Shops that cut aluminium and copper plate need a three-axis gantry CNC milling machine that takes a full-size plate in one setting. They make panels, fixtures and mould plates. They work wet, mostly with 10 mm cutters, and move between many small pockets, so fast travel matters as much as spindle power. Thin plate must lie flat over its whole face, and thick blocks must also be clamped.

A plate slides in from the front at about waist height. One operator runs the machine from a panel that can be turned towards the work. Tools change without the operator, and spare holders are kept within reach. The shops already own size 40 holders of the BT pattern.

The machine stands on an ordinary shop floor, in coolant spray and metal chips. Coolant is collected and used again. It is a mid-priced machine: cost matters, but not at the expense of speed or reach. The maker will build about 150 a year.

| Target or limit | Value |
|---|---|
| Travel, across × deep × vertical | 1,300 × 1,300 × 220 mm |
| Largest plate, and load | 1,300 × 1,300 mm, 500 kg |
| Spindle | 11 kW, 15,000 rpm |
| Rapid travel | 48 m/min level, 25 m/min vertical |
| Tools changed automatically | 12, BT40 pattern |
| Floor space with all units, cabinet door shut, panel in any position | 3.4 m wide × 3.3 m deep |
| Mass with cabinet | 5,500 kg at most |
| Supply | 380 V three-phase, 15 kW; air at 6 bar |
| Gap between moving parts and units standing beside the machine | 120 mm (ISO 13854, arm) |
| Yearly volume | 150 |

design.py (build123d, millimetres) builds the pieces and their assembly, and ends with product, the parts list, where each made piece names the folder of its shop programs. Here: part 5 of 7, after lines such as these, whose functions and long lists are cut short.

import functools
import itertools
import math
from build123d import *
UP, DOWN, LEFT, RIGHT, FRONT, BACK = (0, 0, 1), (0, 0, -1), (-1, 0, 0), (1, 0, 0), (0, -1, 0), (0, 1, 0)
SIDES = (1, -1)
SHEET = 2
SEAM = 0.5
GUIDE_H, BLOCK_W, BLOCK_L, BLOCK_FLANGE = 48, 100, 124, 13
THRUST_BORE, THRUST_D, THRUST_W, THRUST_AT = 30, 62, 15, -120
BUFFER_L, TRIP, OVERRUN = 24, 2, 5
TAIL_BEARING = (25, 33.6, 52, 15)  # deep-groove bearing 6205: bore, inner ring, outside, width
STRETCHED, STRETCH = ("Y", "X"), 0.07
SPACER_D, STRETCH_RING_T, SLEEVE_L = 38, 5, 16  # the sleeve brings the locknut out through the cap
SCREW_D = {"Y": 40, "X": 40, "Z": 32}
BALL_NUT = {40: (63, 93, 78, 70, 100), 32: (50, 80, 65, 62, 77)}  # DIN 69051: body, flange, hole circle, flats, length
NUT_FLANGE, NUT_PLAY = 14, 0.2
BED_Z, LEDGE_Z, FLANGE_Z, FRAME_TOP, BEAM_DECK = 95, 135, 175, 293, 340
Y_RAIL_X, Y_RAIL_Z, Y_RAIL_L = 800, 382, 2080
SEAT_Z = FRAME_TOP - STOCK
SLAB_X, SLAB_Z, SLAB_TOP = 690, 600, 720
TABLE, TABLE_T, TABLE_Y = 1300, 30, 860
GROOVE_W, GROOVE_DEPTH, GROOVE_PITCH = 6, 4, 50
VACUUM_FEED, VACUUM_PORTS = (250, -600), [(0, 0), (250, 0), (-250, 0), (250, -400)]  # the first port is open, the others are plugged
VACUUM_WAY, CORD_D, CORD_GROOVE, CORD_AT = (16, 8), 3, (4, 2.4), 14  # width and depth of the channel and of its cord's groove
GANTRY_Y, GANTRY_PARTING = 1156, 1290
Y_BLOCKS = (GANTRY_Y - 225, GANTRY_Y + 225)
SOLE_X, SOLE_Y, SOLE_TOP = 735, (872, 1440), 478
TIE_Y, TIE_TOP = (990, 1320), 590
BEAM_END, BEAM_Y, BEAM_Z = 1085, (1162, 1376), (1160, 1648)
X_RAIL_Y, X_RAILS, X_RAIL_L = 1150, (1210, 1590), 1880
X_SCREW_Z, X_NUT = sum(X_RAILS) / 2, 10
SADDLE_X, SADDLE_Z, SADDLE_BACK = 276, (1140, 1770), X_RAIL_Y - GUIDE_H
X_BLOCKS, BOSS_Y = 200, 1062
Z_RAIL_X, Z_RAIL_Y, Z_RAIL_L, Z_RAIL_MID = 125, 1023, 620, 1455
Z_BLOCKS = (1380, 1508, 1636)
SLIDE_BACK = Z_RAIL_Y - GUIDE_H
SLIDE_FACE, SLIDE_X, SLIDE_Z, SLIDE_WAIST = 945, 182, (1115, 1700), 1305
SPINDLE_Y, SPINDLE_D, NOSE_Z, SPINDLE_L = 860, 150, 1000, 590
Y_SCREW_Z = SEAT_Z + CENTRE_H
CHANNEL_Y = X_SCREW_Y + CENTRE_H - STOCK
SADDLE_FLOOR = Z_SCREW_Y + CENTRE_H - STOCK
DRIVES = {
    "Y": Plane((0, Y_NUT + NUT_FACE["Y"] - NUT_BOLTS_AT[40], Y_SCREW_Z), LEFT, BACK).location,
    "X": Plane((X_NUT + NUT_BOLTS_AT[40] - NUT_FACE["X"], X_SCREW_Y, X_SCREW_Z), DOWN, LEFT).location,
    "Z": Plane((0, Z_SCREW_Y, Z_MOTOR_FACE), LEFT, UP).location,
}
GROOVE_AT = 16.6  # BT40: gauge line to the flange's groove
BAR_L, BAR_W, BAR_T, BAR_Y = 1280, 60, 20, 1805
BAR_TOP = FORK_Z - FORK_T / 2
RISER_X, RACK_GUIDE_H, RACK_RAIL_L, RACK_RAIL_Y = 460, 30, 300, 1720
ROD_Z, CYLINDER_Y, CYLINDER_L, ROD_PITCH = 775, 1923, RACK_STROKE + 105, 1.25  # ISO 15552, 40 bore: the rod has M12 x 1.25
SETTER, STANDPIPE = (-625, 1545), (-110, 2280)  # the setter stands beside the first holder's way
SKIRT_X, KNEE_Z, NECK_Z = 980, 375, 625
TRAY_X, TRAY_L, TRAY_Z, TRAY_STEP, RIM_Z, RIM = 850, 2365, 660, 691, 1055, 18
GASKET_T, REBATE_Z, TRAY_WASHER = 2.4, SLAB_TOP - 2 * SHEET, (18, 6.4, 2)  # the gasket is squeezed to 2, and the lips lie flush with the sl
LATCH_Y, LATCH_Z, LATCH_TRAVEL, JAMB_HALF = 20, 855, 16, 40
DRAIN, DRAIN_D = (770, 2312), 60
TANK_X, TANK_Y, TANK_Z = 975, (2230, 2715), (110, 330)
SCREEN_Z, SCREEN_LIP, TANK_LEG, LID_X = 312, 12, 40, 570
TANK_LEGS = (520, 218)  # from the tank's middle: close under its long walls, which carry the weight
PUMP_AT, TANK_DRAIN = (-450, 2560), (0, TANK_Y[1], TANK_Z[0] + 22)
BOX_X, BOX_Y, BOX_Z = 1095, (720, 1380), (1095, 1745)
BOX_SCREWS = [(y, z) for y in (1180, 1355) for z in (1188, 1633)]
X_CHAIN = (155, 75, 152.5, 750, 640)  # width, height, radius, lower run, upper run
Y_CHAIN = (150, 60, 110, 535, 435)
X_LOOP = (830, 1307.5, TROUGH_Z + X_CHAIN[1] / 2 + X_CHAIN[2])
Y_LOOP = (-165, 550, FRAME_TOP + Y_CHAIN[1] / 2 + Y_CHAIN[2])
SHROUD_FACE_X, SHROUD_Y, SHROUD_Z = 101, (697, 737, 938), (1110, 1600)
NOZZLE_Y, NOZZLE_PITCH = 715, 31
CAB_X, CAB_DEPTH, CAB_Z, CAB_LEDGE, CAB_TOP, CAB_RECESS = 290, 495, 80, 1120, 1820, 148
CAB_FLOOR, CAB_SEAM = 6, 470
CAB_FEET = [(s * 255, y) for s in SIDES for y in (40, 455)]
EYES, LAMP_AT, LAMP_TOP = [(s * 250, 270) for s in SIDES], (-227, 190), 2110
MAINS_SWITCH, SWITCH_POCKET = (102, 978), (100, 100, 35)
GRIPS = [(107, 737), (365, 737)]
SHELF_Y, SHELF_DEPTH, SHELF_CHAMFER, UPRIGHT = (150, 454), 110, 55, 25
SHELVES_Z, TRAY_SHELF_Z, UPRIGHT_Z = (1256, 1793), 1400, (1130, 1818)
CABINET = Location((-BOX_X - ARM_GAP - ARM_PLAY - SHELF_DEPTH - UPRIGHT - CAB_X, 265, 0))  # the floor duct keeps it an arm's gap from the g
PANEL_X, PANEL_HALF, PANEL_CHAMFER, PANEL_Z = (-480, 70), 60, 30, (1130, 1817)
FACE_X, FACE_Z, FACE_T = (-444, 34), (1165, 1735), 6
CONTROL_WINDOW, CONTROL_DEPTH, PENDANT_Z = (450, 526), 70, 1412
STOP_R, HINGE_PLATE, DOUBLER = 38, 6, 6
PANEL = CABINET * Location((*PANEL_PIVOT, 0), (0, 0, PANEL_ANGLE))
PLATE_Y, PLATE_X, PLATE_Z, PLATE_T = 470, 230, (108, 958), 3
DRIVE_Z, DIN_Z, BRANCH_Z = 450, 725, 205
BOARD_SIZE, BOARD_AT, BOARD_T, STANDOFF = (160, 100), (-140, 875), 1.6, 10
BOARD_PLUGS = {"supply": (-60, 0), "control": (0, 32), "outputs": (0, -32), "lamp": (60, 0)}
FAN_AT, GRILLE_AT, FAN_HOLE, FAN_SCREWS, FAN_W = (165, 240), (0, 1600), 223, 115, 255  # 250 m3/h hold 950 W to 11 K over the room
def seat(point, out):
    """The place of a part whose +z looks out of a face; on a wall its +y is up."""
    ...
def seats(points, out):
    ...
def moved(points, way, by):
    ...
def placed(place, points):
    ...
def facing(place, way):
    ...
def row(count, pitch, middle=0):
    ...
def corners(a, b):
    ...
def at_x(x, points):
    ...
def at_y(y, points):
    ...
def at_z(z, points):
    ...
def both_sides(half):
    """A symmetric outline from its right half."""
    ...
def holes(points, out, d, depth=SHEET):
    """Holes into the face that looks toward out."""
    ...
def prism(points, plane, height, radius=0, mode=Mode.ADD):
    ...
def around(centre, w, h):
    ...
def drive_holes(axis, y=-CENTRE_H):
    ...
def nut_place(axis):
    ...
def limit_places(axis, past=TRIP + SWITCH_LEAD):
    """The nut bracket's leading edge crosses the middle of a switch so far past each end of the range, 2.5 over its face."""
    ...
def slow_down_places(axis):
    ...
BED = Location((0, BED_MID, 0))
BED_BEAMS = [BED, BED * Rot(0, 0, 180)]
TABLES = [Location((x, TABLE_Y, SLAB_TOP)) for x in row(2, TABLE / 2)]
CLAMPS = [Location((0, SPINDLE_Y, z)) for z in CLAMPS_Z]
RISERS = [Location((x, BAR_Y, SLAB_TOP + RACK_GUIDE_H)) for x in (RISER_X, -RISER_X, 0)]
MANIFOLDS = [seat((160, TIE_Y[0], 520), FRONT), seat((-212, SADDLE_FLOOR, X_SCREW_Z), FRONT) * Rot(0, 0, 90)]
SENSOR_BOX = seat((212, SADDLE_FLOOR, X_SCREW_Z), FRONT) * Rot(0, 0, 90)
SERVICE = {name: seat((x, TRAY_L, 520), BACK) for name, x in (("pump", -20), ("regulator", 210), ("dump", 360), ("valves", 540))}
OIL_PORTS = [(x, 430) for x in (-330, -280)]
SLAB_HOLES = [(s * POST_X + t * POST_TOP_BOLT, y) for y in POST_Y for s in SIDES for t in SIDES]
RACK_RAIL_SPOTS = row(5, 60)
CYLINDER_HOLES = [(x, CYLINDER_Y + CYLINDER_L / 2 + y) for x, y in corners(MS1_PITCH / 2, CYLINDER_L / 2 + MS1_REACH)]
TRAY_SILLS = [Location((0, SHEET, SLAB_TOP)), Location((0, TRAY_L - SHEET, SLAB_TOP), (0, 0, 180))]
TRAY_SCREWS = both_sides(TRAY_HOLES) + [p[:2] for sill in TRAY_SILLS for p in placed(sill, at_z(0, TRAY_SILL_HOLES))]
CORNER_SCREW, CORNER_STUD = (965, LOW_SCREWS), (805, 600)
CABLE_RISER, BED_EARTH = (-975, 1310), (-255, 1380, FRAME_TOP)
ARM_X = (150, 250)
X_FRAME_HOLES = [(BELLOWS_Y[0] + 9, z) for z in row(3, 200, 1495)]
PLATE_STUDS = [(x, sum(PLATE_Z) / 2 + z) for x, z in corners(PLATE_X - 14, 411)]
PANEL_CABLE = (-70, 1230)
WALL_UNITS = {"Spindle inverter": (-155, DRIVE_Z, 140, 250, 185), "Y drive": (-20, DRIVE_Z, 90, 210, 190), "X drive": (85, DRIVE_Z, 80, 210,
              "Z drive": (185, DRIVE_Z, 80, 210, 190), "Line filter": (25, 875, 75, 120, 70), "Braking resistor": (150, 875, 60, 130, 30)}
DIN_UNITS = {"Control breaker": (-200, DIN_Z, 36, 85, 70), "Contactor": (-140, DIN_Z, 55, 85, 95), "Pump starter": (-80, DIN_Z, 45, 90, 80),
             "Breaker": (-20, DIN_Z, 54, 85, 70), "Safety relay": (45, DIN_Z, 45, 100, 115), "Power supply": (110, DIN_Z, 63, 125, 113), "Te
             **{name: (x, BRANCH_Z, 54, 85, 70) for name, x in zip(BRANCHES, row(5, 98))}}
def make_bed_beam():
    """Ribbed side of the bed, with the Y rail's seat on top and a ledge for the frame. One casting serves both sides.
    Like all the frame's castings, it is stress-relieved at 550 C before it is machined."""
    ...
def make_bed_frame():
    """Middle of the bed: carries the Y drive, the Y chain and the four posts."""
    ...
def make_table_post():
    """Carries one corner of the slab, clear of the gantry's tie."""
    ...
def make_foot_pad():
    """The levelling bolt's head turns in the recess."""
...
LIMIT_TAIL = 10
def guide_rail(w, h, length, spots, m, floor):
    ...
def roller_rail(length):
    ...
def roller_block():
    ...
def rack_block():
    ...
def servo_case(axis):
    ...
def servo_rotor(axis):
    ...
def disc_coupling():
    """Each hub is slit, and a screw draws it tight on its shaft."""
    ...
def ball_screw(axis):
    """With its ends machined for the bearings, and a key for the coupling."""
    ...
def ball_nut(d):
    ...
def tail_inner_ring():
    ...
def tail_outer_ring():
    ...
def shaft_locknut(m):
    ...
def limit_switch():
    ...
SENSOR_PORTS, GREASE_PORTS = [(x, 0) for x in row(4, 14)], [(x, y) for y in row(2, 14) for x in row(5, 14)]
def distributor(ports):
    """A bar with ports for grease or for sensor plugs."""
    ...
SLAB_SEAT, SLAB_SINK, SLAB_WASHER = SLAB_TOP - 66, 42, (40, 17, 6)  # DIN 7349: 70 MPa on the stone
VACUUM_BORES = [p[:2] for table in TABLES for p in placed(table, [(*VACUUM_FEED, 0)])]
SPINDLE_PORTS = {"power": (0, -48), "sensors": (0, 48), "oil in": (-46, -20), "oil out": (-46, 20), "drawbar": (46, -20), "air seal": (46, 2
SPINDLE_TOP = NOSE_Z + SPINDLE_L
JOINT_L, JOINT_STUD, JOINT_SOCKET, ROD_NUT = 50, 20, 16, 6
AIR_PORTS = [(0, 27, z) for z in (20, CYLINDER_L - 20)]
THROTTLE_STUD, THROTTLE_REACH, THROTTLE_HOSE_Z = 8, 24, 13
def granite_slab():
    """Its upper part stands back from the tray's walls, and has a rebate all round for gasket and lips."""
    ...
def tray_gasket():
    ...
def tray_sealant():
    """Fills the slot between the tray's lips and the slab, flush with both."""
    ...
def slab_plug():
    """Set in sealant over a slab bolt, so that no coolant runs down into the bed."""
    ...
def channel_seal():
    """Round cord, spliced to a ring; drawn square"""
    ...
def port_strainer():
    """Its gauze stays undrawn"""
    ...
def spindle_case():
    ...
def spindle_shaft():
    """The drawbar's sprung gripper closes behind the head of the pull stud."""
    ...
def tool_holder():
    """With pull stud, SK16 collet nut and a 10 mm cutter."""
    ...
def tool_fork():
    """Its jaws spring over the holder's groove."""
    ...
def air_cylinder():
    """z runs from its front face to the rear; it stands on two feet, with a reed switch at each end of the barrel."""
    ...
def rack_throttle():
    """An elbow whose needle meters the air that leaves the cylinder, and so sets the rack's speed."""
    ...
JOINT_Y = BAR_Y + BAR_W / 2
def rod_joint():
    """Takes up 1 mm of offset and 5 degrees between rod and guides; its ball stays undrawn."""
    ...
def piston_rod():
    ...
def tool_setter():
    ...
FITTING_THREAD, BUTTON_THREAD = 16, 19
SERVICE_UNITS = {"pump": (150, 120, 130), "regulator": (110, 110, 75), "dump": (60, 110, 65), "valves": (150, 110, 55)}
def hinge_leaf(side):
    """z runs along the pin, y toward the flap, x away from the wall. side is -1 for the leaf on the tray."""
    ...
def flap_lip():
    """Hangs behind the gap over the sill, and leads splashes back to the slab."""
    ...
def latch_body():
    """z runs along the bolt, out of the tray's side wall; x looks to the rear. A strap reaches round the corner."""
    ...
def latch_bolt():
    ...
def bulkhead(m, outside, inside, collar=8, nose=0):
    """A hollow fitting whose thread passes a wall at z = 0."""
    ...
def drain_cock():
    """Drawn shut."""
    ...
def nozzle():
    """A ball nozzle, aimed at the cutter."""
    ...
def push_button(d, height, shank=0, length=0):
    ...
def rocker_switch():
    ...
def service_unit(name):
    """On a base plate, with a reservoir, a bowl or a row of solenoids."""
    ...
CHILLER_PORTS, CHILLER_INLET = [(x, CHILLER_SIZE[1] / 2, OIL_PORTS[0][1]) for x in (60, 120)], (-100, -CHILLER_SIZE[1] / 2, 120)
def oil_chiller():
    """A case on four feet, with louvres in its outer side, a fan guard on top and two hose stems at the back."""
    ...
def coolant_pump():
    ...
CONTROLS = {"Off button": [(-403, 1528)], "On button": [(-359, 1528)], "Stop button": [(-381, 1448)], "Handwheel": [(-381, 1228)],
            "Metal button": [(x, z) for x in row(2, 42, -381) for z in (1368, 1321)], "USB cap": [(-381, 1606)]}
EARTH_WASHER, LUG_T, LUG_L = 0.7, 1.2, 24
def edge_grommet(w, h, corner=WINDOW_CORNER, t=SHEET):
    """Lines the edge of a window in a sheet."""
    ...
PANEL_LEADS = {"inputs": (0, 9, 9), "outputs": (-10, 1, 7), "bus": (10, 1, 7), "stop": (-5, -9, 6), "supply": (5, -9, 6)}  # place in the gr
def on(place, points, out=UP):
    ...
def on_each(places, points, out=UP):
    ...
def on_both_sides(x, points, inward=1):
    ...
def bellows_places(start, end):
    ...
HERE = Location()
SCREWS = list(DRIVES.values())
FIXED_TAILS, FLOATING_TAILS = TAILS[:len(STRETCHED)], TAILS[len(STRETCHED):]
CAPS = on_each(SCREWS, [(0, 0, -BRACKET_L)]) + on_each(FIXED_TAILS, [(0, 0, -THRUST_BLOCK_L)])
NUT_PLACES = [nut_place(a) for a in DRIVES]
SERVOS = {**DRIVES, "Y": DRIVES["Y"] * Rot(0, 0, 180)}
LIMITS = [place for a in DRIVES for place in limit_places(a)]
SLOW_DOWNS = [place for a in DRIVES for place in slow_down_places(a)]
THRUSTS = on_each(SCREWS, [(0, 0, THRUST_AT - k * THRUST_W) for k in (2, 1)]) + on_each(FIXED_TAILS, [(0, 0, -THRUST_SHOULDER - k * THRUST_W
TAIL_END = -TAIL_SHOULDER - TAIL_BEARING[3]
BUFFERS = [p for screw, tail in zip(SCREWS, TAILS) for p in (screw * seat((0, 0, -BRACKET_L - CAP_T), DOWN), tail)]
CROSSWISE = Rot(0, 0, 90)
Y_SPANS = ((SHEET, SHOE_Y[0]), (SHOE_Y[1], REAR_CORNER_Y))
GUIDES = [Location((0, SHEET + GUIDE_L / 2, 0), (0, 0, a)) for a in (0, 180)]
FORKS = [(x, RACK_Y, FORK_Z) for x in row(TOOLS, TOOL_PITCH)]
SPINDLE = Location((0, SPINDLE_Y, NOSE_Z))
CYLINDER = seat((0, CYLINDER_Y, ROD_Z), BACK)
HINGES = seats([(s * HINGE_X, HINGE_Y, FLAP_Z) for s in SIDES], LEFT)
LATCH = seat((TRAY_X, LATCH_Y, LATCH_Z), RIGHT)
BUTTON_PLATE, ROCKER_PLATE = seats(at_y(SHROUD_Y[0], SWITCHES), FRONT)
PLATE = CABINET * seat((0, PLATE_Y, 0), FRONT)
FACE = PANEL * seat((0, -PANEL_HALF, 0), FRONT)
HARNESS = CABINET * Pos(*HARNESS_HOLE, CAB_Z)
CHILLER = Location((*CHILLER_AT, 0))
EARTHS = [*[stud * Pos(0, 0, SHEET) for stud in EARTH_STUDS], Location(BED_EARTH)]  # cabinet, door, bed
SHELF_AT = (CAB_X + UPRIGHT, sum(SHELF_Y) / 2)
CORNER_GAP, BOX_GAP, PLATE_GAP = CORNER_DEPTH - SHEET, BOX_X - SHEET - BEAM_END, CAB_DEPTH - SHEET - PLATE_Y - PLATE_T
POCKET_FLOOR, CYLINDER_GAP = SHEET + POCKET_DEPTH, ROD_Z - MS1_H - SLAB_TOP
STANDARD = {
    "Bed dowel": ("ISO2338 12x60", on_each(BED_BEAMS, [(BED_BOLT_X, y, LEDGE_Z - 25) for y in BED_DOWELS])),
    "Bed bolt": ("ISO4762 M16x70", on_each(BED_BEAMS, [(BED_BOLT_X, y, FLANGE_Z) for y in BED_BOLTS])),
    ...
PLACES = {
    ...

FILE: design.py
    "Slab plug": seats(at_z(SLAB_TOP - SEAM, SLAB_HOLES), UP),
    "Slab washer": seats(at_z(SLAB_SEAT, SLAB_HOLES), UP),
    "Port seal": on_each(TABLES, [(0, 0, CORD_GROOVE[1] - CORD_D)]),
    "Port strainer": on_each(TABLES, at_z(TABLE_T - GROOVE_DEPTH, VACUUM_PORTS[:1])),
    "Vacuum plate": TABLES,
    "Vacuum stem": seats(at_z(SLAB_Z, VACUUM_BORES), DOWN),
    "Vacuum coupling": seats(at_y(POCKET_FLOOR - SHEET, PORTS), FRONT),
    "Oil coupling": seats(at_y(TRAY_L, OIL_PORTS), BACK),
    "Y rail": on_each(BED_BEAMS, [(Y_RAIL_X, 0, Y_RAIL_Z)]),
    "X rail": [seat((0, X_RAIL_Y, z), FRONT) * CROSSWISE for z in X_RAILS],
    "Z rail": seats([(s * Z_RAIL_X, Z_RAIL_Y, Z_RAIL_MID) for s in SIDES], FRONT),
    "Y block": seats([(s * Y_RAIL_X, y, Y_RAIL_Z) for y in Y_BLOCKS[::-1] for s in SIDES], UP),
    "X block": [seat((s * X_BLOCKS, X_RAIL_Y, z), FRONT) * CROSSWISE for s in SIDES for z in X_RAILS],
    "Z block": seats([(s * Z_RAIL_X, Z_RAIL_Y, z) for z in Z_BLOCKS for s in SIDES], FRONT),
    "Motor bracket": SCREWS,
    "Bearing cap": CAPS,
    "Thrust block": FIXED_TAILS,
    "Tail block": FLOATING_TAILS,
    "Nut bracket": NUT_PLACES[:2],
    "Thrust inner ring": THRUSTS,
    "Thrust outer ring": THRUSTS,
    "Tail inner ring": on_each(FLOATING_TAILS, [(0, 0, TAIL_END)]),
    "Tail outer ring": on_each(FLOATING_TAILS, [(0, 0, TAIL_END)]),
    "Stretch ring": on_each(FIXED_TAILS, [(0, 0, -THRUST_SHOULDER)]),
    "Locknut sleeve": on_each(FIXED_TAILS, [(0, 0, -THRUST_END)], DOWN),
    "Thrust locknut": on_each(SCREWS, [(0, 0, THRUST_AT)]) + on_each(FIXED_TAILS, [(0, 0, -THRUST_END - SLEEVE_L)], DOWN),
    "Tail locknut": on_each(FLOATING_TAILS, [(0, 0, TAIL_END)], DOWN),
    "Coupling": SCREWS,
    "Buffer": BUFFERS[:4],
    "Z buffer": BUFFERS[4:],
    "Limit switch": LIMITS,
    "Slow-down switch": SLOW_DOWNS,
    "Grease manifold": MANIFOLDS,
    "Spindle clamp": CLAMPS,
    "Nozzle": seats(NOZZLES, DOWN),
    "Rack rail": seats([(s * RISER_X, RACK_RAIL_Y, SLAB_TOP) for s in SIDES], UP),
    "Rack block": on_each(RISERS[:2], [(0, 0, -RACK_GUIDE_H)]),
    "Rack riser": RISERS,
    "Cylinder spacer": seats(at_z(SLAB_TOP, CYLINDER_HOLES), UP),
    "Rack throttle": seats(placed(CYLINDER, AIR_PORTS), UP),
    "Tool fork": seats(FORKS, UP),
    "Stored holder": seats(moved(FORKS[1:], UP, GROOVE_AT), UP),
    "Flap jamb": [Location((0, 0, LATCH_Z), (0, a, 0)) for a in (0, 180)],
    "Bellows guide": GUIDES,
    "Bellows rail": GUIDES,
    "Bellows ledge": GUIDES,
    "Bellows track": [Pos(x) for x in row(2, TRACK_L + SEAM)],
    "Bellows cleat": on_both_sides(BOX_X - SHEET, X_FRAME_HOLES[1:2], -1),
    "Tray sill": TRAY_SILLS,
    "Tray washer": seats(at_z(SLAB_TOP, TRAY_SCREWS), UP),
    "Tank screen": [Pos(s * (LID_X + 1 + SCREEN_W / 2)) for s in SIDES],
    "Drain spout": seats(at_z(TRAY_Z, both_sides([DRAIN])), DOWN),
    "Sill leaf": HINGES,
    "Flap leaf": HINGES,
    "Side skirt": [Pos(s * (SKIRT_X - SHEET / 2)) for s in SIDES],
    "Corner spacer": seats(at_y(0, both_sides([CORNER_STUD, CORNER_SCREW])), FRONT),
    "End box spacer": on_both_sides(BEAM_END, BOX_SCREWS),
    "Front Y bellows": bellows_places(*Y_SPANS[0]),
    "Rear Y bellows": bellows_places(*Y_SPANS[1]),
    "Tank leg": seats([(x, sum(TANK_Y) / 2 + y, 0) for x, y in corners(*TANK_LEGS)], UP),
    "Cabinet foot": on(CABINET, at_z(0, CAB_FEET)),
    "Eye bolt": [place * Rot(0, 0, a) for place, a in zip(on(CABINET, at_z(CAB_TOP, EYES)), (35, -55))],
    "Eye plate": on(CABINET, at_z(CAB_TOP - SHEET - DOUBLER, EYES)),
    "Earth washer": EARTHS,
    "Earth lug": EARTHS,
    "Shelf upright": on(CABINET, [(CAB_X + UPRIGHT / 2, y + s * UPRIGHT / 2, UPRIGHT_Z[0]) for s, y in zip(SIDES, SHELF_Y)]),
    "Tool shelf": on(CABINET, [(*SHELF_AT, z) for z in SHELVES_Z]),
    "Grip": on(CABINET, at_x(CAB_X, GRIPS), RIGHT),
    "Plate spacer": on(PLATE, at_z(-PLATE_T, PLATE_STUDS), DOWN),
    "Grommet": on(CABINET, [PANEL_FEED], FRONT) + on(PANEL, at_y(PANEL_HALF + SHEET, [PANEL_CABLE]), BACK),
    **{name: on(FACE, at_z(FACE_T, spots)) for name, spots in CONTROLS.items()},
    **{name: on(PLATE, [(x, z, 0)]) for name, (x, z, *_) in {**WALL_UNITS, **DIN_UNITS}.items()},
    "DIN rail": on(PLATE, [(0, z, 0) for z in (DIN_Z, BRANCH_Z)]),
}

# The drive pieces of which the three axes don't have equally many: the axis of each share, motor ends first
OWNERS = {
    **dict.fromkeys(("Bearing cap", "Cap screw", "Thrust inner ring", "Thrust outer ring", "Thrust locknut"), (*DRIVES, *STRETCHED)),
    **dict.fromkeys(("Thrust block", "Stretch ring", "Locknut sleeve"), STRETCHED),
    **dict.fromkeys(("Tail block", "Tail inner ring", "Tail outer ring", "Tail locknut"), ("Z",)),
    "Drive bolt": [a for a in DRIVES for _ in drive_holes(a)],
}


def copies(name, part=None):
    part = standard_part(STANDARD[name][0]) if part is None else part
    return [place * part for place in PLACES[name]]


def every(*names):
    return [f"{name}-{k + 1}" for name in names for k in range(len(PLACES.get(name, [HERE])))]


def share(k, shares, *names):
    """The k-th of equal shares of each piece's copies."""
    return [copy for name in names for n, copy in enumerate(every(name)) if n * shares // len(every(name)) == k]


def of_axis(axis, *names):
    owners = lambda name: OWNERS.get(name, DRIVES)
    return [copy for name in names for k, owner in enumerate(owners(name)) if owner == axis for copy in share(k, len(owners(name)), name)]


def joined(name, others, how):
    """Joins a piece's copies to the copies of the others, in equal shares."""
    hosts = every(*others) if isinstance(others, tuple) else others if isinstance(others, list) else every(others)
    return [[copy, host, how] for k, host in enumerate(hosts) for copy in share(k, len(hosts), name)]


def put(what, way=UP, travel=100):
    return {"put": every(what) if isinstance(what, str) else what, "from": list(way), "travel": travel}


def put_along(what, *path):
    return {"put": every(what) if isinstance(what, str) else what, "path": [list(move) for move in path]}


def fit(what, travel=100):
    """Steps that bring each copy in along its own z."""
    ways = {}
    for copy in every(what) if isinstance(what, str) else what:
        name, number = copy.rsplit("-", 1)
        ways.setdefault(facing(PLACES[name][int(number) - 1], UP), []).append(copy)
    return [put(group, way, travel) for way, group in ways.items()]


def built(name, first, *steps):
    return {"group": name, "steps": [{"put": first if isinstance(first, list) else [first]}, *steps]}


# ---------------------------------------------------------------- Cables and hoses

LANE, TRUNK_BEND, FLOOR_BEND, GRIP_Z = 18, 80, 54, 125
FLOOR_Z, WAY_Y, TIE_WAY_Y = 35, 1210, 1150
Y_LOW, Y_HIGH, X_LOW, X_HIGH = (loop[2] + s * size[2] for loop, size in ((Y_LOOP, Y_CHAIN), (X_LOOP, X_CHAIN)) for s in (-1, 1))
DECK_Z, WINDOW_Z = FRAME_TOP + 10, 385
MAIN_LEAD = 15  # 4 x 6 mm2


def laid(body, points, radius):
    """Stations along straight runs with round bends."""
    points = [Vector(p) for p in points]
    ways = [(b - a).normalized() for a, b in zip(points, points[1:])]
    stations = [(body, points[0], ways[0])]
    for corner, before, after in zip(points[1:], ways, ways[1:]):
        reach = radius * math.tan(math.radians(before.get_angle(after)) / 2)
        stations += [(body, corner - before * reach, before), (body, corner + after * reach, after)]
    return [*stations, (body, points[-1], ways[-1])]


def station(body, point, way):
    return [(body, Vector(point), Vector(way).normalized())]


def trunk():
    """The middle of the bundle, stretch by stretch, from the cabinet's floor to the head."""
    (x, y, _), = placed(CABINET, at_z(0, [HARNESS_HOLE]))
    cx, (rx, _), ry = Y_LOOP[0], CABLE_RISER, X_LOOP[1]
    return {
        "floor": laid("frame", [(x, y, GRIP_Z), (x, y, FLOOR_Z), (cx, y, FLOOR_Z)], FLOOR_BEND)[:-1]
        + laid("frame", [(x + 100, y, FLOOR_Z), (cx, y, FLOOR_Z), (cx, WAY_Y, FLOOR_Z), (cx, WAY_Y, 200)], TRUNK_BEND),
        "rise": laid("frame", [(cx, WAY_Y, 220), (cx, WAY_Y, Y_LOW), (cx, 1110, Y_LOW)], TRUNK_BEND),
        "Y chain": station("frame", (cx, 1080, Y_LOW), FRONT) + station("frame", (cx, Y_LOOP[1], Y_LOW), FRONT)
        + station("gantry", (cx, Y_LOOP[1] - Y_CHAIN[2], Y_LOOP[2]), UP) + laid("gantry", [(cx, Y_LOOP[1], Y_HIGH), (cx, 900, Y_HIGH)], 0),
        "leg": laid("gantry", [(cx, 980, Y_HIGH), (cx, TIE_WAY_Y, Y_HIGH), (rx, TIE_WAY_Y, Y_HIGH), (rx, TIE_WAY_Y, 700), (rx, ry, 950), (rx, ry, 1250)], TRUNK_BEND),
        "duct": laid("gantry", [(rx, ry, 1600), (rx, ry, X_LOW), (X_LOOP[0], ry, X_LOW)], TRUNK_BEND),
        "X chain": station("saddle", (X_LOOP[0] + X_CHAIN[2], ry, X_LOOP[2]), UP) + laid("saddle", [(X_LOOP[0], ry, X_HIGH), (ARM_X[0] + 40, ry, X_HIGH)], 0),
        "head": laid("saddle", [(0, ry, X_HIGH), (-170, ry, X_HIGH), (-170, 1170, X_HIGH), (-170, 1000, 1870), (-170, 900, 1870)], TRUNK_BEND),
    }


def lane(column, level, first, last):
    """One place in the bundle, which turns with each bend, from one stretch to another."""
    aside, before, stretches, stations = Vector(level * LANE, -column * LANE, 0), Vector(DOWN), trunk(), []
    wanted = list(stretches)[list(stretches).index(first):list(stretches).index(last) + 1]
    for name, stretch in stretches.items():
        for body, point, way in stretch:
            if before.cross(way).length > 1e-6:
                aside = aside.rotate(Axis((0, 0, 0), before.cross(way)), before.get_angle(way))
            before = way
            if name in wanted:
                stations.append((body, point + aside, way))
    return stations


def cable(d, stations, finish="black rubber"):
    return {"d": d, "finish": finish, "through": [[body, [round(v, 1) for v in point], [round(v, 3) for v in way]] for body, point, way in stations]}


def terminal(name, dx=0, dz=0):
    """A point on the front of a unit in the cabinet."""
    if name == "Relay board":
        return placed(PLATE, [(BOARD_AT[0] + dx, BOARD_AT[1] + dz, STANDOFF - PLATE_T + BOARD_T)])[0]
    x, z, _, _, depth = {**WALL_UNITS, **DIN_UNITS}[name]
    return placed(PLATE, [(x + dx, z + dz, depth - 8 * (name in WALL_UNITS))])[0]


def in_front(point, depth):
    return (point[0], PLATE.position.Y - depth, point[2])


def jumper(d, start, end, depth):
    return cable(d, laid("frame", [start, in_front(start, depth), in_front(end, depth), end], 3.1 * d))


def from_drive(name, dx):
    x, z, _, h, depth = WALL_UNITS[name]
    return station("frame", placed(PLATE, [(x + dx, z - h / 2, depth - 30)])[0], DOWN)


def from_terminals(dx):
    start = terminal("Terminal block", dx)
    x, y, _ = corner = in_front(start, 225)
    return laid("frame", [start, corner, (x, y, 330)], 30)


def plug(axis, k, back=0):
    return placed(SERVOS[axis], moved(PLUGS[axis], DOWN, back))[k]


def switch_links(body, axis):
    """One lead runs from switch to switch along a drive."""
    (first, last), slow = limit_places(axis), slow_down_places(axis)
    tail, nose = (-32, 0, LIMIT_TAIL / 2), (9, 0, LIMIT_TAIL / 2)
    ends = [(first, tail), (slow[0], nose), (slow[0], tail), (slow[1], tail), (slow[1], nose), (last, tail)]
    points = [placed(place, [spot])[0] for place, spot in ends]
    return [cable(5, laid(body, pair, 0)) for pair in zip(points[::2], points[1::2])]


def limit_side(k):
    return placed(LIMITS[k], [(0, 9, DECK_Z - SEAT_Z)])[0]

def ports(place, spots):
    return placed(place, at_z(26, spots))


def ahead(point, by):
    return moved([point], FRONT, by)[0]


def lug(k):
    return placed(EARTHS[k], [(0, -LUG_L, EARTH_WASHER + 3)])[0]


def along_deck(column, end):
    """Out of the bed's cable way and along its top toward the rear."""
    x = Y_LOOP[0] + column * LANE
    return lane(column, -1, "floor", "floor") + laid("frame", [(x, WAY_Y + LANE, 230), (x, WAY_Y + LANE, DECK_Z), (x, end, DECK_Z)], 45)


def over_tank(column):
    """Along the bed's top, and up over the tank's rim."""
    return along_deck(column, 2150) + station("frame", (Y_LOOP[0] + column * LANE, TANK_Y[0] - 25, TANK_Z[1] + 25), (0, 1, 1))


def through_window(column, level):
    """Forward through the rear panel, and down to the Y chain's level."""
    x = Y_LOOP[0] + column * LANE
    return laid("frame", [(x, TRAY_L + 20, WINDOW_Z + 10), (x, 2250, WINDOW_Z + 10), (x, 2100, Y_LOW - level * LANE), (x, 1300, Y_LOW - level * LANE)], 60)


def from_service(name, dx, column):
    (start,) = placed(SERVICE[name], [(dx, -SERVICE_UNITS[name][1] / 2, 45)])
    x, y, z = Y_LOOP[0] + column * LANE, start[1] + 25, WINDOW_Z + 10
    return laid("frame", [start, (start[0], start[1], z), (x, y, z), (x, TRAY_L + 30, z)], 32)


def to_spindle(x, y, z):
    """A loose turn in the head that takes up the Z travel."""
    return station("saddle", (20 + x, 770, 1885), RIGHT) + station("slide", (160 + x / 2, 805 + y / 2, 1800), (0, 0.3, -1)) + station("slide", (x, SPINDLE_Y + y, z), DOWN)


def to_x_servo(k):
    x, y, z = plug("X", k)
    return laid("gantry", [(-935, 1295, 1400), (-935, 1295, z - 8 - 12 * k), (-935, y, z), (x, y, z)], 38)


def to_z_servo(k):
    x, y, z = plug("Z", k)
    return laid("saddle", [(150, 1290, X_HIGH - 10), (x, 1270, X_HIGH - 20), (x, 1110, 1900), (x, 1110, 1815 + 20 * k), (x, y, 1815 + 20 * k), (x, y, z)], 37)


def down_standpipe(dx, dy):
    x, y = STANDPIPE[0] + dx, STANDPIPE[1] + dy
    return laid("frame", [(x, y, SLAB_TOP + 40), (x, y, 470)], 0)


def reverse(stations):
    return [(body, point, -way) for body, point, way in stations[::-1]]


def machine_cables():
    chain_x, channel, floor = Y_LOOP[0], CHANNEL_Y - 8, SADDLE_FLOOR - 45
    y_top, x_near, z_top = limit_side(0), LIMITS[2].position, limit_side(4)
    box = ports(SENSOR_BOX, SENSOR_PORTS)
    (inlet,), reed = placed(CHILLER, [CHILLER_INLET]), CYLINDER_Y + CYLINDER_L - 55
    to_box = lambda k, *points: laid("saddle", [*points, (box[k][0], floor - 25, box[k][2]), box[k]], 16)
    buttons = [(x, SHROUD_Y[0] + back, z) for (x, z), back in zip(SWITCHES, (23, 9))]
    return [
        cable(14, from_drive("Spindle inverter", 40) + lane(-1.5, 0, "floor", "head") + to_spindle(*SPINDLE_PORTS["power"], SPINDLE_TOP), "orange rubber"),
        cable(14, from_drive("Y drive", -15) + along_deck(2.5, 1700) + station("frame", plug("Y", 0), BACK), "orange rubber"),
        cable(8, from_drive("Y drive", 15) + along_deck(1.5, 1780) + station("frame", plug("Y", 1), BACK), "green rubber"),
        cable(12, from_drive("X drive", -15) + lane(-1.5, 1, "floor", "leg") + to_x_servo(0), "orange rubber"),
        cable(8, from_drive("X drive", 15) + lane(-0.5, 1, "floor", "leg") + to_x_servo(1), "green rubber"),
        cable(12, from_drive("Z drive", -15) + lane(-0.5, 0, "floor", "X chain") + to_z_servo(0), "orange rubber"),
        cable(8, from_drive("Z drive", 15) + lane(0.5, 0, "floor", "X chain") + to_z_servo(1), "green rubber"),
        cable(5, from_terminals(-25) + along_deck(0.5, 1350) + laid("frame", [(-156, 1380, DECK_Z), (-156, y_top[1], DECK_Z), y_top], 16)),
        cable(5, from_terminals(-32) + along_deck(1, 1310) + laid("frame", [(-147, 1315, DECK_Z + 15), (BED_EARTH[0], 1315, DECK_Z + 15), lug(2)], 16), "green rubber"),
        *[link for axis, body in zip(DRIVES, ("frame", "gantry", "saddle")) for link in switch_links(body, axis)],
        cable(5, from_terminals(-15) + lane(0.5, 1, "floor", "leg") + laid("gantry", [(-905, 1300, 1400), (-905, 1300, 1490), (-905, channel, 1490), (x_near.X, channel, 1490), (x_near.X, channel, x_near.Z + 9)], 16)),
        cable(9, from_terminals(-5) + lane(1.5, 1, "floor", "X chain") + laid("saddle", [(150, 1320, X_HIGH), (110, 1290, X_HIGH - 30), (130, 1130, 1860), (212, floor - 25, 1800), (box[3][0], floor - 25, box[3][2]), box[3]], 28)),
        cable(5, to_box(2, z_top, (-85, *z_top[1:]), (-85, z_top[1], 1760), (-85, 1090, 1800), (190, 1090, 1800), (190, floor - 25, 1760))),
        cable(6, reverse(to_box(1, (240, 900, 1700), (240, floor - 25, box[1][2]))) + to_spindle(*SPINDLE_PORTS["sensors"], SPINDLE_TOP)[1:]),
        *[cable(4, laid("slide", [b, (b[0], 760, b[2]), (b[0] / 2, 760, 1640), (b[0] / 9, SPINDLE_Y + 48, 1640), (b[0] / 9, SPINDLE_Y + 48, SPINDLE_TOP)], 14)) for b in buttons],
        cable(9, from_terminals(5) + along_deck(-2.5, 2150) + laid("frame", [(chain_x - 45, 2260, WINDOW_Z - 15), (chain_x - 45, 2410, WINDOW_Z - 15), (PUMP_AT[0], 2410, SCREEN_Z + 130), (PUMP_AT[0], PUMP_AT[1] - 100, SCREEN_Z + 130)], 30)),
        cable(8, from_terminals(15) + along_deck(-1.5, 2150) + station("frame", (chain_x - 27, 2260, WINDOW_Z - 15), BACK) + reverse(from_service("valves", -60, -1.5))),
        cable(6, laid("frame", placed(SERVICE["valves"], [(60, -55, 20), (60, -100, 20)]) + placed(SERVICE["pump"], [(-50, -100, 20), (-50, -60, 20)]), 20)),
        *[cable(5, laid("frame", placed(SERVICE["valves"], [(dx, -55, 10), (dx, -95, 10)]) + placed(SERVICE[name], [(-15, -95, 10), (-15, -55, 10)]), 16))
          for name, dx in (("dump", 45), ("regulator", 30))],
        cable(10, from_terminals(10) + lane(-2.5, 1, "floor", "floor")[:2] + station("frame", (HARNESS.position.X + 18, HARNESS.position.Y + 110, 8), BACK)
              + laid("frame", [(inlet[0], inlet[1] - 400, 8), (inlet[0], inlet[1] - 70, 8), (inlet[0], inlet[1] - 70, inlet[2]), inlet], 35)),
        cable(4, from_terminals(25) + over_tank(-0.5) + reverse(down_standpipe(-4, -4)) + laid("frame", [(STANDPIPE[0] - 40, STANDPIPE[1], 770), (-540, STANDPIPE[1], SLAB_TOP + 3), (SETTER[0], 2200, SLAB_TOP + 3), (SETTER[0], SETTER[1] + 32, SLAB_TOP + 3)], 20)),
        cable(4, from_terminals(30) + over_tank(-0.9) + reverse(down_standpipe(4, -4)) + laid("frame", [(STANDPIPE[0] + 30, 2250, ROD_Z + 10), (-60, reed, ROD_Z), (-31, reed, ROD_Z)], 14)),
        cable(4, laid("frame", [(-28, CYLINDER_Y + 67, ROD_Z), (-28, CYLINDER_Y + CYLINDER_L - 67, ROD_Z)], 0)),
    ]


def harness_grommet():
    """Shuts the window in the cabinet's floor, and grips each cable in a hole of its own. It is split, so that the cables pass with their plugs on;
    its inserts are drawn as one"""
    top, (w, h) = 20, HARNESS_WINDOW
    with BuildPart() as part:
        add(edge_grommet(w, h, HARNESS_CORNER, CAB_FLOOR))
        prism(around((0, 0), w + 6, h + 6), Plane.XY.offset(3), top - 3, HARNESS_CORNER + 3)
        prism(around((0, 0), w - 4, h - 4), Plane.XY, top - 8, HARNESS_CORNER - 2, Mode.SUBTRACT)
        for lead in machine_cables():
            for x, y, _ in [Vector(point) - HARNESS.position for _, point, _ in lead["through"] if point[2] == GRIP_Z]:
                holes([(x, y, top)], UP, lead["d"], top)
    return part.part


def up_to_head(source, dx, level, column):
    """A 6 mm air line: beside the bundle up to the beam, then in a place that the X drive's cables leave free."""
    return (from_service(source, dx, -2.5) + through_window(-2.5, level) + lane(-2.5, level, "Y chain", "leg")[:-1] + lane(column + 1, 2, "leg", "leg")[-1:]
            + lane(column, 1, "duct", "head"))


def hoses():
    oil = [station("frame", (x, TRAY_L - 22, z), FRONT) for x, z in OIL_PORTS]
    pump_outlet = (PUMP_AT[0] + 95, PUMP_AT[1], SCREEN_Z + 24)
    nozzle_z = SHROUD_Z[0] + 22

    def to_throttle(place, dx, dy):
        (end,), x, y = placed(place, [(-THROTTLE_REACH, 0, THROTTLE_HOSE_Z)]), STANDPIPE[0] + dx, STANDPIPE[1] + dy
        return reverse(down_standpipe(dx, dy)) + laid("frame", [(x, y, SLAB_TOP), (x, y, end[2]), (x, *end[1:]), end], 25)[1:]

    return [
        *[cable(10, start + through_window(column, -1)[-2:] + lane(column, -1, "Y chain", "head") + to_spindle(*SPINDLE_PORTS[name], SPINDLE_TOP), "clear")
          for start, column, name in zip(oil, (-1.5, -0.5), ("oil in", "oil out"))],
        *[cable(10, laid("frame", [start, (start[0], y, start[2]), (x, y, z), (x, TRAY_L + 22, z)], 31), "clear")
          for start, (x, z), y in zip(placed(CHILLER, moved(CHILLER_PORTS, BACK, 22)), OIL_PORTS[::-1], (TRAY_L + 72, TRAY_L + 56))],
        *[cable(8, laid("frame", placed(SERVICE[a], [(-SERVICE_UNITS[a][0] / 2, -25, 30)]) + placed(SERVICE[b], [(SERVICE_UNITS[b][0] / 2, -25, 30)]), 0), "blue plastic")
          for a, b in itertools.pairwise(("regulator", "dump", "valves"))],
        cable(8, from_service("valves", 0, 1.5) + through_window(1.5, -1) + lane(1.5, -1, "Y chain", "head") + to_spindle(*SPINDLE_PORTS["drawbar"], SPINDLE_TOP), "blue plastic"),
        cable(6, up_to_head("regulator", 0, 0, -0.5) + to_spindle(*SPINDLE_PORTS["air seal"], SPINDLE_TOP), "blue plastic"),
        cable(6, up_to_head("valves", -35, -1, 0.5) + to_spindle(NOZZLE_PITCH, NOZZLE_Y + 10 - SPINDLE_Y, SPINDLE_TOP) + station("slide", (NOZZLE_PITCH, NOZZLE_Y, nozzle_z), DOWN), "blue plastic"),
        cable(16, laid("frame", [pump_outlet, (Y_LOOP[0] + 9, *pump_outlet[1:]), (Y_LOOP[0] + 9, 2450, WINDOW_Z + 10), (Y_LOOP[0] + 9, 2400, WINDOW_Z + 10)], 52) + through_window(0.5, -1)
              + lane(0.5, -1, "Y chain", "head") + to_spindle(0, NOZZLE_Y + 10 - SPINDLE_Y, SPINDLE_TOP) + station("slide", (0, NOZZLE_Y, nozzle_z), DOWN), "blue plastic"),
        cable(10, laid("slide", [(0, NOZZLE_Y, 1250), (-NOZZLE_PITCH, NOZZLE_Y, 1190), (-NOZZLE_PITCH, NOZZLE_Y, nozzle_z)], 32), "blue plastic"),
        *[cable(6, from_service("valves", dx, 2.5) + station("frame", (Y_LOOP[0] + 45, 2340, WINDOW_Z + 10), FRONT) + to_throttle(place, k * 7 - 3.5, 3), "blue plastic")
          for k, (dx, place) in enumerate(zip((35, 55), PLACES["Rack throttle"]))],
        *[cable(10, laid("frame", [(x, y, SLAB_Z - 22), (x, y, 530), (x, 75, 530), (u, 88, z + 70), (u, 88, z), (u, POCKET_FLOOR + 20, z)], 31), "clear")
          for (x, y), (u, z) in zip(VACUUM_BORES, PORTS)],
    ]


def grease_lines():
    """From the pump through the gantry's manifold to the saddle's, and on to all three nuts and fourteen blocks. A Z rail's three blocks share an outlet.
    The lower manifold passes between the front posts, and its lines cross behind them close to the tie."""
    low, high = (ports(place, GREASE_PORTS) for place in MANIFOLDS)
    line = lambda body, *points: cable(4, laid(body, points, 12), "clear")
    nipple_z, behind, (way_x, _) = Y_RAIL_Z + 38, SADDLE_BACK + 13, SADDLE_WAYS[-1]
    beside, z_line, over = Z_RAIL_X + 47, SLIDE_BACK + 23, SLIDE_Z[1] + 15
    x_nut, z_nut = (placed(nut_place(axis), [(0, 0, -NUT_FLANGE / 2)])[0] for axis in "XZ")

    def to_y_block(start, s, y):
        rear = y > GANTRY_Y
        tie, z, x, out = TIE_Y[0] - 14, 492 + 6 * rear, s * (SOLE_X - 25), ahead(start, 30)
        along = [(x, tie, nipple_z - 18), (x, y - 30, nipple_z - 18)] if rear else [(x, y - 30, z), (x, y - 30, nipple_z)]
        return line("gantry", start, out, (start[0] + s * 40, out[1], z), (start[0] + s * 70, tie, z), (x, tie, z), *along, (s * Y_RAIL_X, y - 30, nipple_z), (s * Y_RAIL_X, y, nipple_z))

    def behind_saddle(start, z):
        return [start, ahead(start, 25), (way_x, start[1] - 25, z), (way_x, behind, z)]

    def to_x_block(start, s, z):
        way_z, x = X_SCREW_Z + math.copysign(100, z - X_SCREW_Z), s * (X_BLOCKS + BLOCK_L / 2)
        return line("saddle", *behind_saddle(start, way_z), (x + s * 28, behind, way_z), (x + s * 28, behind, z), (x, behind, z))

    def onto_slide(start, *points):
        """With a loose turn for the Z travel."""
        x = start[0] - 20
        return cable(4, laid("saddle", [start, ahead(start, 45), (x, z_line, start[2] + 60), (x, z_line, 1760)], 12) + station("saddle", (x + 15, 960, 1830), RIGHT)
                     + laid("slide", [(-beside, 925, over + 40), (-beside, 925, over), *points], 12), "clear")

    return [
        cable(6, from_service("pump", 20, 1.5) + through_window(1.5, 0) + lane(1.5, 0, "Y chain", "Y chain")
              + laid("gantry", [(-138, 905, Y_HIGH), (-138, 940, Y_HIGH + 10), (-138, 940, 582), (-60, 940, 582), (low[5][0], 920, low[5][2]), low[5]], 19), "clear"),
        cable(6, laid("gantry", [low[6], ahead(low[6], 60), (-60, 960, 582), (-138, 960, 582), (-138, 975, Y_HIGH + 5)], 19) + lane(1.5, 0, "leg", "head")
              + laid("saddle", [(-190, 860, 1800), (high[4][0], 960, 1700), ahead(high[4], 60), high[4]], 20), "clear"),
        line("gantry", low[0], ahead(low[0], 66), (low[0][0], 898, Y_SCREW_Z), (BALL_NUT[40][1] / 2, 898, Y_SCREW_Z)),
        *[to_y_block(start, s, y - BLOCK_L / 2) for start, (s, y) in zip(low[1:5], itertools.product(SIDES[::-1], Y_BLOCKS))],
        *[to_x_block(high[k], s, z) for k, (z, s) in zip((0, 5, 8, 9), itertools.product(X_RAILS, SIDES))],
        line("saddle", *behind_saddle(high[7], X_SCREW_Z + 100), (x_nut[0], behind, X_SCREW_Z + 100), (*x_nut[:2], X_SCREW_Z + 100), (*x_nut[:2], X_SCREW_Z + BALL_NUT[40][1] / 2)),
        onto_slide(high[1], (-82, 925, over), (-82, z_nut[1], over), (-82, *z_nut[1:]), (-BALL_NUT[32][1] / 2, *z_nut[1:])),
        *[onto_slide(high[k], *[(beside, 925, over)] * (s > 0), (s * beside, z_line, over), (s * beside, z_line, Z_BLOCKS[0] + 52), (s * (Z_RAIL_X + 33), z_line, Z_BLOCKS[0] + 52))
          for k, s in zip((2, 3), SIDES)],
        *[line("slide", (s * beside, z_line, z + 52), (s * (Z_RAIL_X + 33), z_line, z + 52)) for s in SIDES for z in Z_BLOCKS[1:]],
    ]


def cabinet_wiring():
    here = lambda *points: placed(CABINET, points)
    below = lambda k, by: moved([lug(k)], DOWN, by)[0]
    gland, switch, lamp = MAINS_ENTRY, (CAB_X - SWITCH_POCKET[2] - 32, *MAINS_SWITCH), (*LAMP_AT, CAB_TOP - 14)
    fan, earth = (30 - CAB_X, FAN_AT[0], FAN_AT[1] + FAN_HOLE / 2 - 1), terminal("Terminal block", 28, -5)
    chiller, to_chiller = terminal("Chiller breaker", 0, -15), terminal("Terminal block", 10, -5)
    (aside,) = here((-60, 0, chiller[2]))

    def to_panel(name, end, depth):
        dx, dz, d = PANEL_LEADS[name]
        x, z = PANEL_CABLE[0] + dx, PANEL_CABLE[1] + dz
        inside = station("panel", placed(PANEL, [(x, CONTROL_DEPTH - PANEL_HALF, z)])[0], facing(PANEL, BACK))
        leaves = station("panel", placed(PANEL, [(x, PANEL_HALF + 5, z)])[0], facing(PANEL, BACK))
        droop = station("frame", here((70 + dx, 90, z - 60))[0], (-1, 0.3, 0))
        feed = here((PANEL_FEED[0] + dx, PANEL_FEED[1] - 5, z), (PANEL_FEED[0] + dx, 215, z))
        return cable(d, inside + leaves + droop + laid("frame", [*feed, in_front(end, depth), end], 28))

    return [
        cable(15, laid("frame", here((gland[0], 900, 8), (gland[0], 600, 8), (gland[0], 600, gland[2]), (gland[0], 250, gland[2]), (switch[0], 200, switch[2]), (switch[0], switch[1] + 25, switch[2])), 47)),
        cable(MAIN_LEAD, laid("frame", [*here((switch[0] - 30, switch[1], switch[2]), (60, switch[1], switch[2])), in_front(terminal("Breaker", 0, 15), 300), terminal("Breaker", 0, 15)], 3.1 * MAIN_LEAD)),
        jumper(MAIN_LEAD, terminal("Breaker", 12, -15), terminal("Line filter", 15, 30), 135),
        jumper(MAIN_LEAD, terminal("Line filter", -15, 30), terminal("Contactor", 0, 15), 160),
        jumper(MAIN_LEAD, terminal("Contactor", 12, -15), terminal("Spindle breaker", 0, 15), 290),
        *[jumper(MAIN_LEAD, terminal(f"{a} breaker", 0, 15), terminal(f"{b} breaker", 0, 15), 122) for a, b in itertools.pairwise(("Chiller", "Spindle", "Y", "X", "Z"))],
        jumper(14, terminal("Spindle breaker", -10, -15), terminal("Spindle inverter", 30, -70), 240),
        *[jumper(12, terminal(f"{axis} breaker", 0, -15), terminal(f"{axis} drive", 0, -50), 235) for axis in DRIVES],
        cable(9, laid("frame", [chiller, in_front(chiller, 150), in_front(aside, 150), in_front(aside, 265), in_front(to_chiller, 265), to_chiller], 28)),
        *[jumper(6, terminal(a, 25, 0), terminal(b, -25, 0), 215) for a, b in itertools.pairwise(("Spindle inverter", "Y drive", "X drive", "Z drive"))],
        jumper(9, terminal("Spindle inverter", -30, 90), terminal("Braking resistor", 0, 30), 245),
        jumper(10, terminal("Contactor", -12, -15), terminal("Pump starter", 10, 15), 135),
        jumper(8, terminal("Pump starter", 0, -15), terminal("Terminal block", 5, 5), 150),
        jumper(10, terminal("Breaker", -12, -15), terminal("Control breaker", 0, 15), 175),
        jumper(8, terminal("Control breaker", 0, -15), terminal("Power supply", 0, -30), 160),
        jumper(5, terminal("Power supply", 20, -15), terminal("Terminal block", -28, -5), 190),
        jumper(5, terminal("Safety relay", -12, -12), terminal("Spindle inverter", 0, 40), 235),
        jumper(5, terminal("Terminal block", -12, -5), terminal("Safety relay", 12, 12), 200),
        jumper(5, terminal("Safety relay", 5, -30), terminal("Z drive", 0, 30), 255),
        jumper(5, terminal("Power supply", 15, 30), terminal("Safety relay", 12, 25), 140),
        jumper(5, terminal("Safety relay", -12, 0), terminal("Contactor", -15, 0), 140),
        jumper(5, terminal("Safety relay", -12, 25), terminal("Relay board", *BOARD_PLUGS["supply"]), 140),
        jumper(7, terminal("Relay board", *BOARD_PLUGS["outputs"]), terminal("Terminal block", -20, 5), 165),
        jumper(7, terminal("Terminal block", 0, -9), terminal("Z drive", 20, 60), 212),  # the Z brake, and the switches' signals for all three drives
        to_panel("supply", terminal("Power supply", -20, -15), 210),
        to_panel("outputs", terminal("Relay board", *BOARD_PLUGS["control"]), 150),
        to_panel("inputs", terminal("Terminal block", 15, 5), 240),
        to_panel("stop", terminal("Safety relay", 0, -25), 260),
        to_panel("bus", terminal("Z drive", 25, 0), 275),
        cable(5, laid("frame", [*here(lamp, (*LAMP_AT, 1000)), in_front(terminal("Relay board", *BOARD_PLUGS["lamp"]), 120), terminal("Relay board", *BOARD_PLUGS["lamp"])], 20)),
        cable(5, laid("frame", [*here(fan, (*fan[:2], DIN_Z - 60)), in_front(terminal("Power supply", 0, 0), 190), terminal("Power supply", 0, 0)], 20)),
        cable(5, laid("frame", [earth, in_front(earth, 90), in_front(below(0, 45), 90), below(0, 10), lug(0)], 15), "green rubber"),
        cable(5, laid("frame", [lug(0), below(0, 18), in_front(below(0, 18), 100), *here((200, 150, 900))], 15) + station("frame", here((205, 40, 860))[0], (-0.3, -1, 0))
              + station("door", lug(1), facing(EARTHS[1], BACK)), "green rubber"),
        cable(5, laid("frame", [*here((gland[0] + 10, CAB_DEPTH - 14, gland[2]), (gland[0] + 10, 440, gland[2]), (gland[0] + 30, 440, gland[2] - 60)), below(0, 25), lug(0)], 15), "green rubber"),
    ]


# ---------------------------------------------------------------- Assembly

if __name__ == "__main__":
    assembly = Compound(children=[
        *copies("Bed beam", make_bed_beam()),  # Bed beam
        BED * make_bed_frame(),  # Bed frame-1
        *copies("Foot pad", make_foot_pad()),  # Foot pad
        *copies("Table post", make_table_post()),  # Table post
        HERE * granite_slab(),  # Slab-1
        *copies("Slab plug", slab_plug()),  # Slab plug
        *copies("Slab washer", ring(*SLAB_WASHER[:2], 0, SLAB_WASHER[2])),  # Slab washer
        *copies("Port seal", channel_seal()),  # Port seal
        *copies("Port strainer", port_strainer()),  # Port strainer
        *copies("Vacuum plate", make_vacuum_plate()),  # Vacuum plate
        *copies("Vacuum stem", bulkhead(FITTING_THREAD, 22, 12)),  # Vacuum stem
        HERE * make_gantry(),  # Gantry-1
        HERE * make_saddle(),  # Saddle-1
        HERE * make_z_slide(),  # Z slide-1
        *copies("Spindle clamp", make_spindle_clamp()),  # Spindle clamp
        *copies("Y rail", roller_rail(Y_RAIL_L)),  # Y rail
        *copies("Y block", roller_block()),  # Y block
        SERVOS["Y"] * servo_case("Y"),  # Y servo-1
        DRIVES["Y"] * servo_rotor("Y"),  # Y rotor-1
        DRIVES["Y"] * ball_screw("Y"),  # Y ball screw-1
        nut_place("Y") * ball_nut(SCREW_D["Y"]),  # Y ball nut-1
        *copies("X rail", roller_rail(X_RAIL_L)),  # X rail
        *copies("X block", roller_block()),  # X block
        SERVOS["X"] * servo_case("X"),  # X servo-1
        DRIVES["X"] * servo_rotor("X"),  # X rotor-1
        DRIVES["X"] * ball_screw("X"),  # X ball screw-1
        nut_place("X") * ball_nut(SCREW_D["X"]),  # X ball nut-1
        *copies("Z rail", roller_rail(Z_RAIL_L)),  # Z rail
        *copies("Z block", roller_block()),  # Z block
        SERVOS["Z"] * servo_case("Z"),  # Z servo-1
        DRIVES["Z"] * servo_rotor("Z"),  # Z rotor-1
        DRIVES["Z"] * ball_screw("Z"),  # Z ball screw-1
        nut_place("Z") * ball_nut(SCREW_D["Z"]),  # Z ball nut-1
        *copies("Motor bracket", make_motor_bracket()),  # Motor bracket
        *copies("Bearing cap", make_bearing_cap()),  # Bearing cap
        *copies("Thrust block", make_thrust_block()),  # Thrust block
        *copies("Tail block", make_tail_block()),  # Tail block
        *copies("Nut bracket", make_nut_bracket()),  # Nut bracket
        nut_place("Z") * make_z_nut_bracket(),  # Z nut bracket-1
        *copies("Thrust inner ring", ring(44, THRUST_BORE, 0, THRUST_W)),  # Thrust inner ring
        *copies("Thrust outer ring", ring(THRUST_D, 44.1, 0, THRUST_W)),  # Thrust outer ring
        *copies("Tail inner ring", tail_inner_ring()),  # Tail inner ring
        *copies("Tail outer ring", tail_outer_ring()),  # Tail outer ring
        *copies("Stretch ring", ring(SPACER_D, THRUST_BORE + 0.1, 0, STRETCH_RING_T)),  # Stretch ring
        *copies("Locknut sleeve", ring(SPACER_D, THRUST_BORE + 0.1, 0, SLEEVE_L)),  # Locknut sleeve
        *copies("Thrust locknut", shaft_locknut(THRUST_BORE)),  # Thrust locknut
        *copies("Tail locknut", shaft_locknut(TAIL_BEARING[0])),  # Tail locknut
        *copies("Coupling", disc_coupling()),  # Coupling
        *copies("Buffer", ring(60, 45, 0, BUFFER_L)),  # Buffer
        *copies("Z buffer", ring(50, 37, 0, BUFFER_L)),  # Z buffer
        *copies("Limit switch", limit_switch()),  # Limit switch
        *copies("Slow-down switch", limit_switch()),  # Slow-down switch
        *copies("Grease manifold", distributor(GREASE_PORTS)),  # Grease manifold
        SENSOR_BOX * distributor(SENSOR_PORTS),  # Sensor box-1
        SPINDLE * spindle_case(),  # Spindle-1
        SPINDLE * spindle_shaft(),  # Spindle shaft-1
        SPINDLE * tool_holder(),  # Tool holder-1
        HERE * make_shroud(),  # Shroud-1
        *copies("Nozzle", nozzle()),  # Nozzle
        BUTTON_PLATE * make_button_plate(),  # Button plate-1
        ROCKER_PLATE * make_rocker_plate(),  # Rocker plate-1
        BUTTON_PLATE * Pos(0, 0, SHEET) * push_button(26, 3, BUTTON_THREAD, 25),  # Release button-1
        BUTTON_PLATE * ring(25, BUTTON_THREAD, -4, 0),  # Release button nut-1
        ROCKER_PLATE * Pos(0, 0, SHEET) * rocker_switch(),  # Air blast switch-1
        *copies("Rack rail", guide_rail(*RACK_RAIL, RACK_RAIL_L, RACK_RAIL_SPOTS, 5, RACK_RAIL_SEAT)),  # Rack rail
        *copies("Rack block", rack_block()),  # Rack block
        *copies("Rack riser", make_rack_riser()),  # Rack riser
        Pos(0, BAR_Y, BAR_TOP - BAR_T) * make_rack_bar(),  # Rack bar-1
        HERE * make_rack_guard(),  # Rack guard-1
        *copies("Tool fork", tool_fork()),  # Tool fork
        *copies("Stored holder", tool_holder()),  # Stored holder
        Pos(*STANDPIPE, SLAB_TOP) * bulkhead(32, 34, 14, nose=34),  # Standpipe-1
        *copies("Cylinder spacer", ring(16, 8.4, 0, CYLINDER_GAP)),  # Cylinder spacer
        CYLINDER * air_cylinder(),  # Rack cylinder-1
        CYLINDER * piston_rod(),  # Piston rod-1
        *copies("Rack throttle", rack_throttle()),  # Rack throttle
        seat((0, JOINT_Y, ROD_Z), BACK) * rod_joint(),  # Rod joint-1
        seat((0, JOINT_Y + JOINT_L, ROD_Z), BACK) * nut(12, ROD_NUT),  # Rod nut-1
        Pos(*SETTER, SLAB_TOP) * tool_setter(),  # Tool setter-1
        HERE * make_right_tray_side(),  # Right tray side-1
        HERE * make_left_tray_side(),  # Left tray side-1
        HERE * make_right_tray_tail(),  # Right tray tail-1
        HERE * make_left_tray_tail(),  # Left tray tail-1
        HERE * make_tray_front(),  # Tray front-1
        HERE * make_tray_rear(),  # Tray rear-1
        *copies("Tray sill", make_tray_sill()),  # Tray sill
        Pos(0, 0, REBATE_Z) * tray_gasket(),  # Tray gasket-1
        Pos(0, 0, REBATE_Z) * tray_sealant(),  # Tray sealant-1
        *copies("Tray washer", ring(*TRAY_WASHER[:2], 0, TRAY_WASHER[2])),  # Tray washer
        HERE * make_flap(),  # Flap-1
        HERE * flap_lip(),  # Flap lip-1
        *copies("Flap jamb", make_flap_jamb()),  # Flap jamb
        *copies("Bellows guide", make_bellows_guide()),  # Bellows guide
        *copies("Bellows rail", make_bellows_rail()),  # Bellows rail
        *copies("Bellows ledge", make_bellows_ledge()),  # Bellows ledge
        *copies("Drain spout", make_drain_spout()),  # Drain spout
        *copies("Sill leaf", hinge_leaf(-1)),  # Sill leaf
        *copies("Flap leaf", hinge_leaf(1)),  # Flap leaf
        LATCH * latch_body(),  # Latch-1
        LATCH * latch_bolt(),  # Latch bolt-1
        HERE * make_front_skirt(),  # Front skirt-1
        HERE * make_port_pocket(),  # Port pocket-1
        HERE * make_right_corner(),  # Right corner-1
        HERE * make_left_corner(),  # Left corner-1
        HERE * make_right_rear_corner(),  # Right rear corner-1
        HERE * make_left_rear_corner(),  # Left rear corner-1
        HERE * make_rear_panel(),  # Rear panel-1

        *copies("Side skirt", make_side_skirt()),  # Side skirt
        *copies("Corner spacer", ring(12, 6.4, 0, CORNER_GAP)),  # Corner spacer
        *copies("Vacuum coupling", bulkhead(FITTING_THREAD, 22, 22, nose=20)),  # Vacuum coupling
        *copies("Oil coupling", bulkhead(FITTING_THREAD, 22, 22, nose=20)),  # Oil coupling
        SERVICE["pump"] * service_unit("pump"),  # Grease pump-1
        SERVICE["regulator"] * service_unit("regulator"),  # Air regulator-1
        SERVICE["dump"] * service_unit("dump"),  # Dump valve-1
        SERVICE["valves"] * service_unit("valves"),  # Valve bank-1
        HERE * make_tank(),  # Tank-1
        *copies("Tank screen", make_tank_screen()),  # Tank screen
        HERE * make_tank_lid(),  # Tank lid-1
        seat(TANK_DRAIN, BACK) * drain_cock(),  # Drain cock-1
        *copies("Tank leg", make_tank_leg()),  # Tank leg
        Pos(*PUMP_AT, SCREEN_Z) * coolant_pump(),  # Coolant pump-1
        CHILLER * oil_chiller(),  # Oil chiller-1
        HERE * make_right_end_box(),  # Right end box-1
        HERE * make_left_end_box(),  # Left end box-1
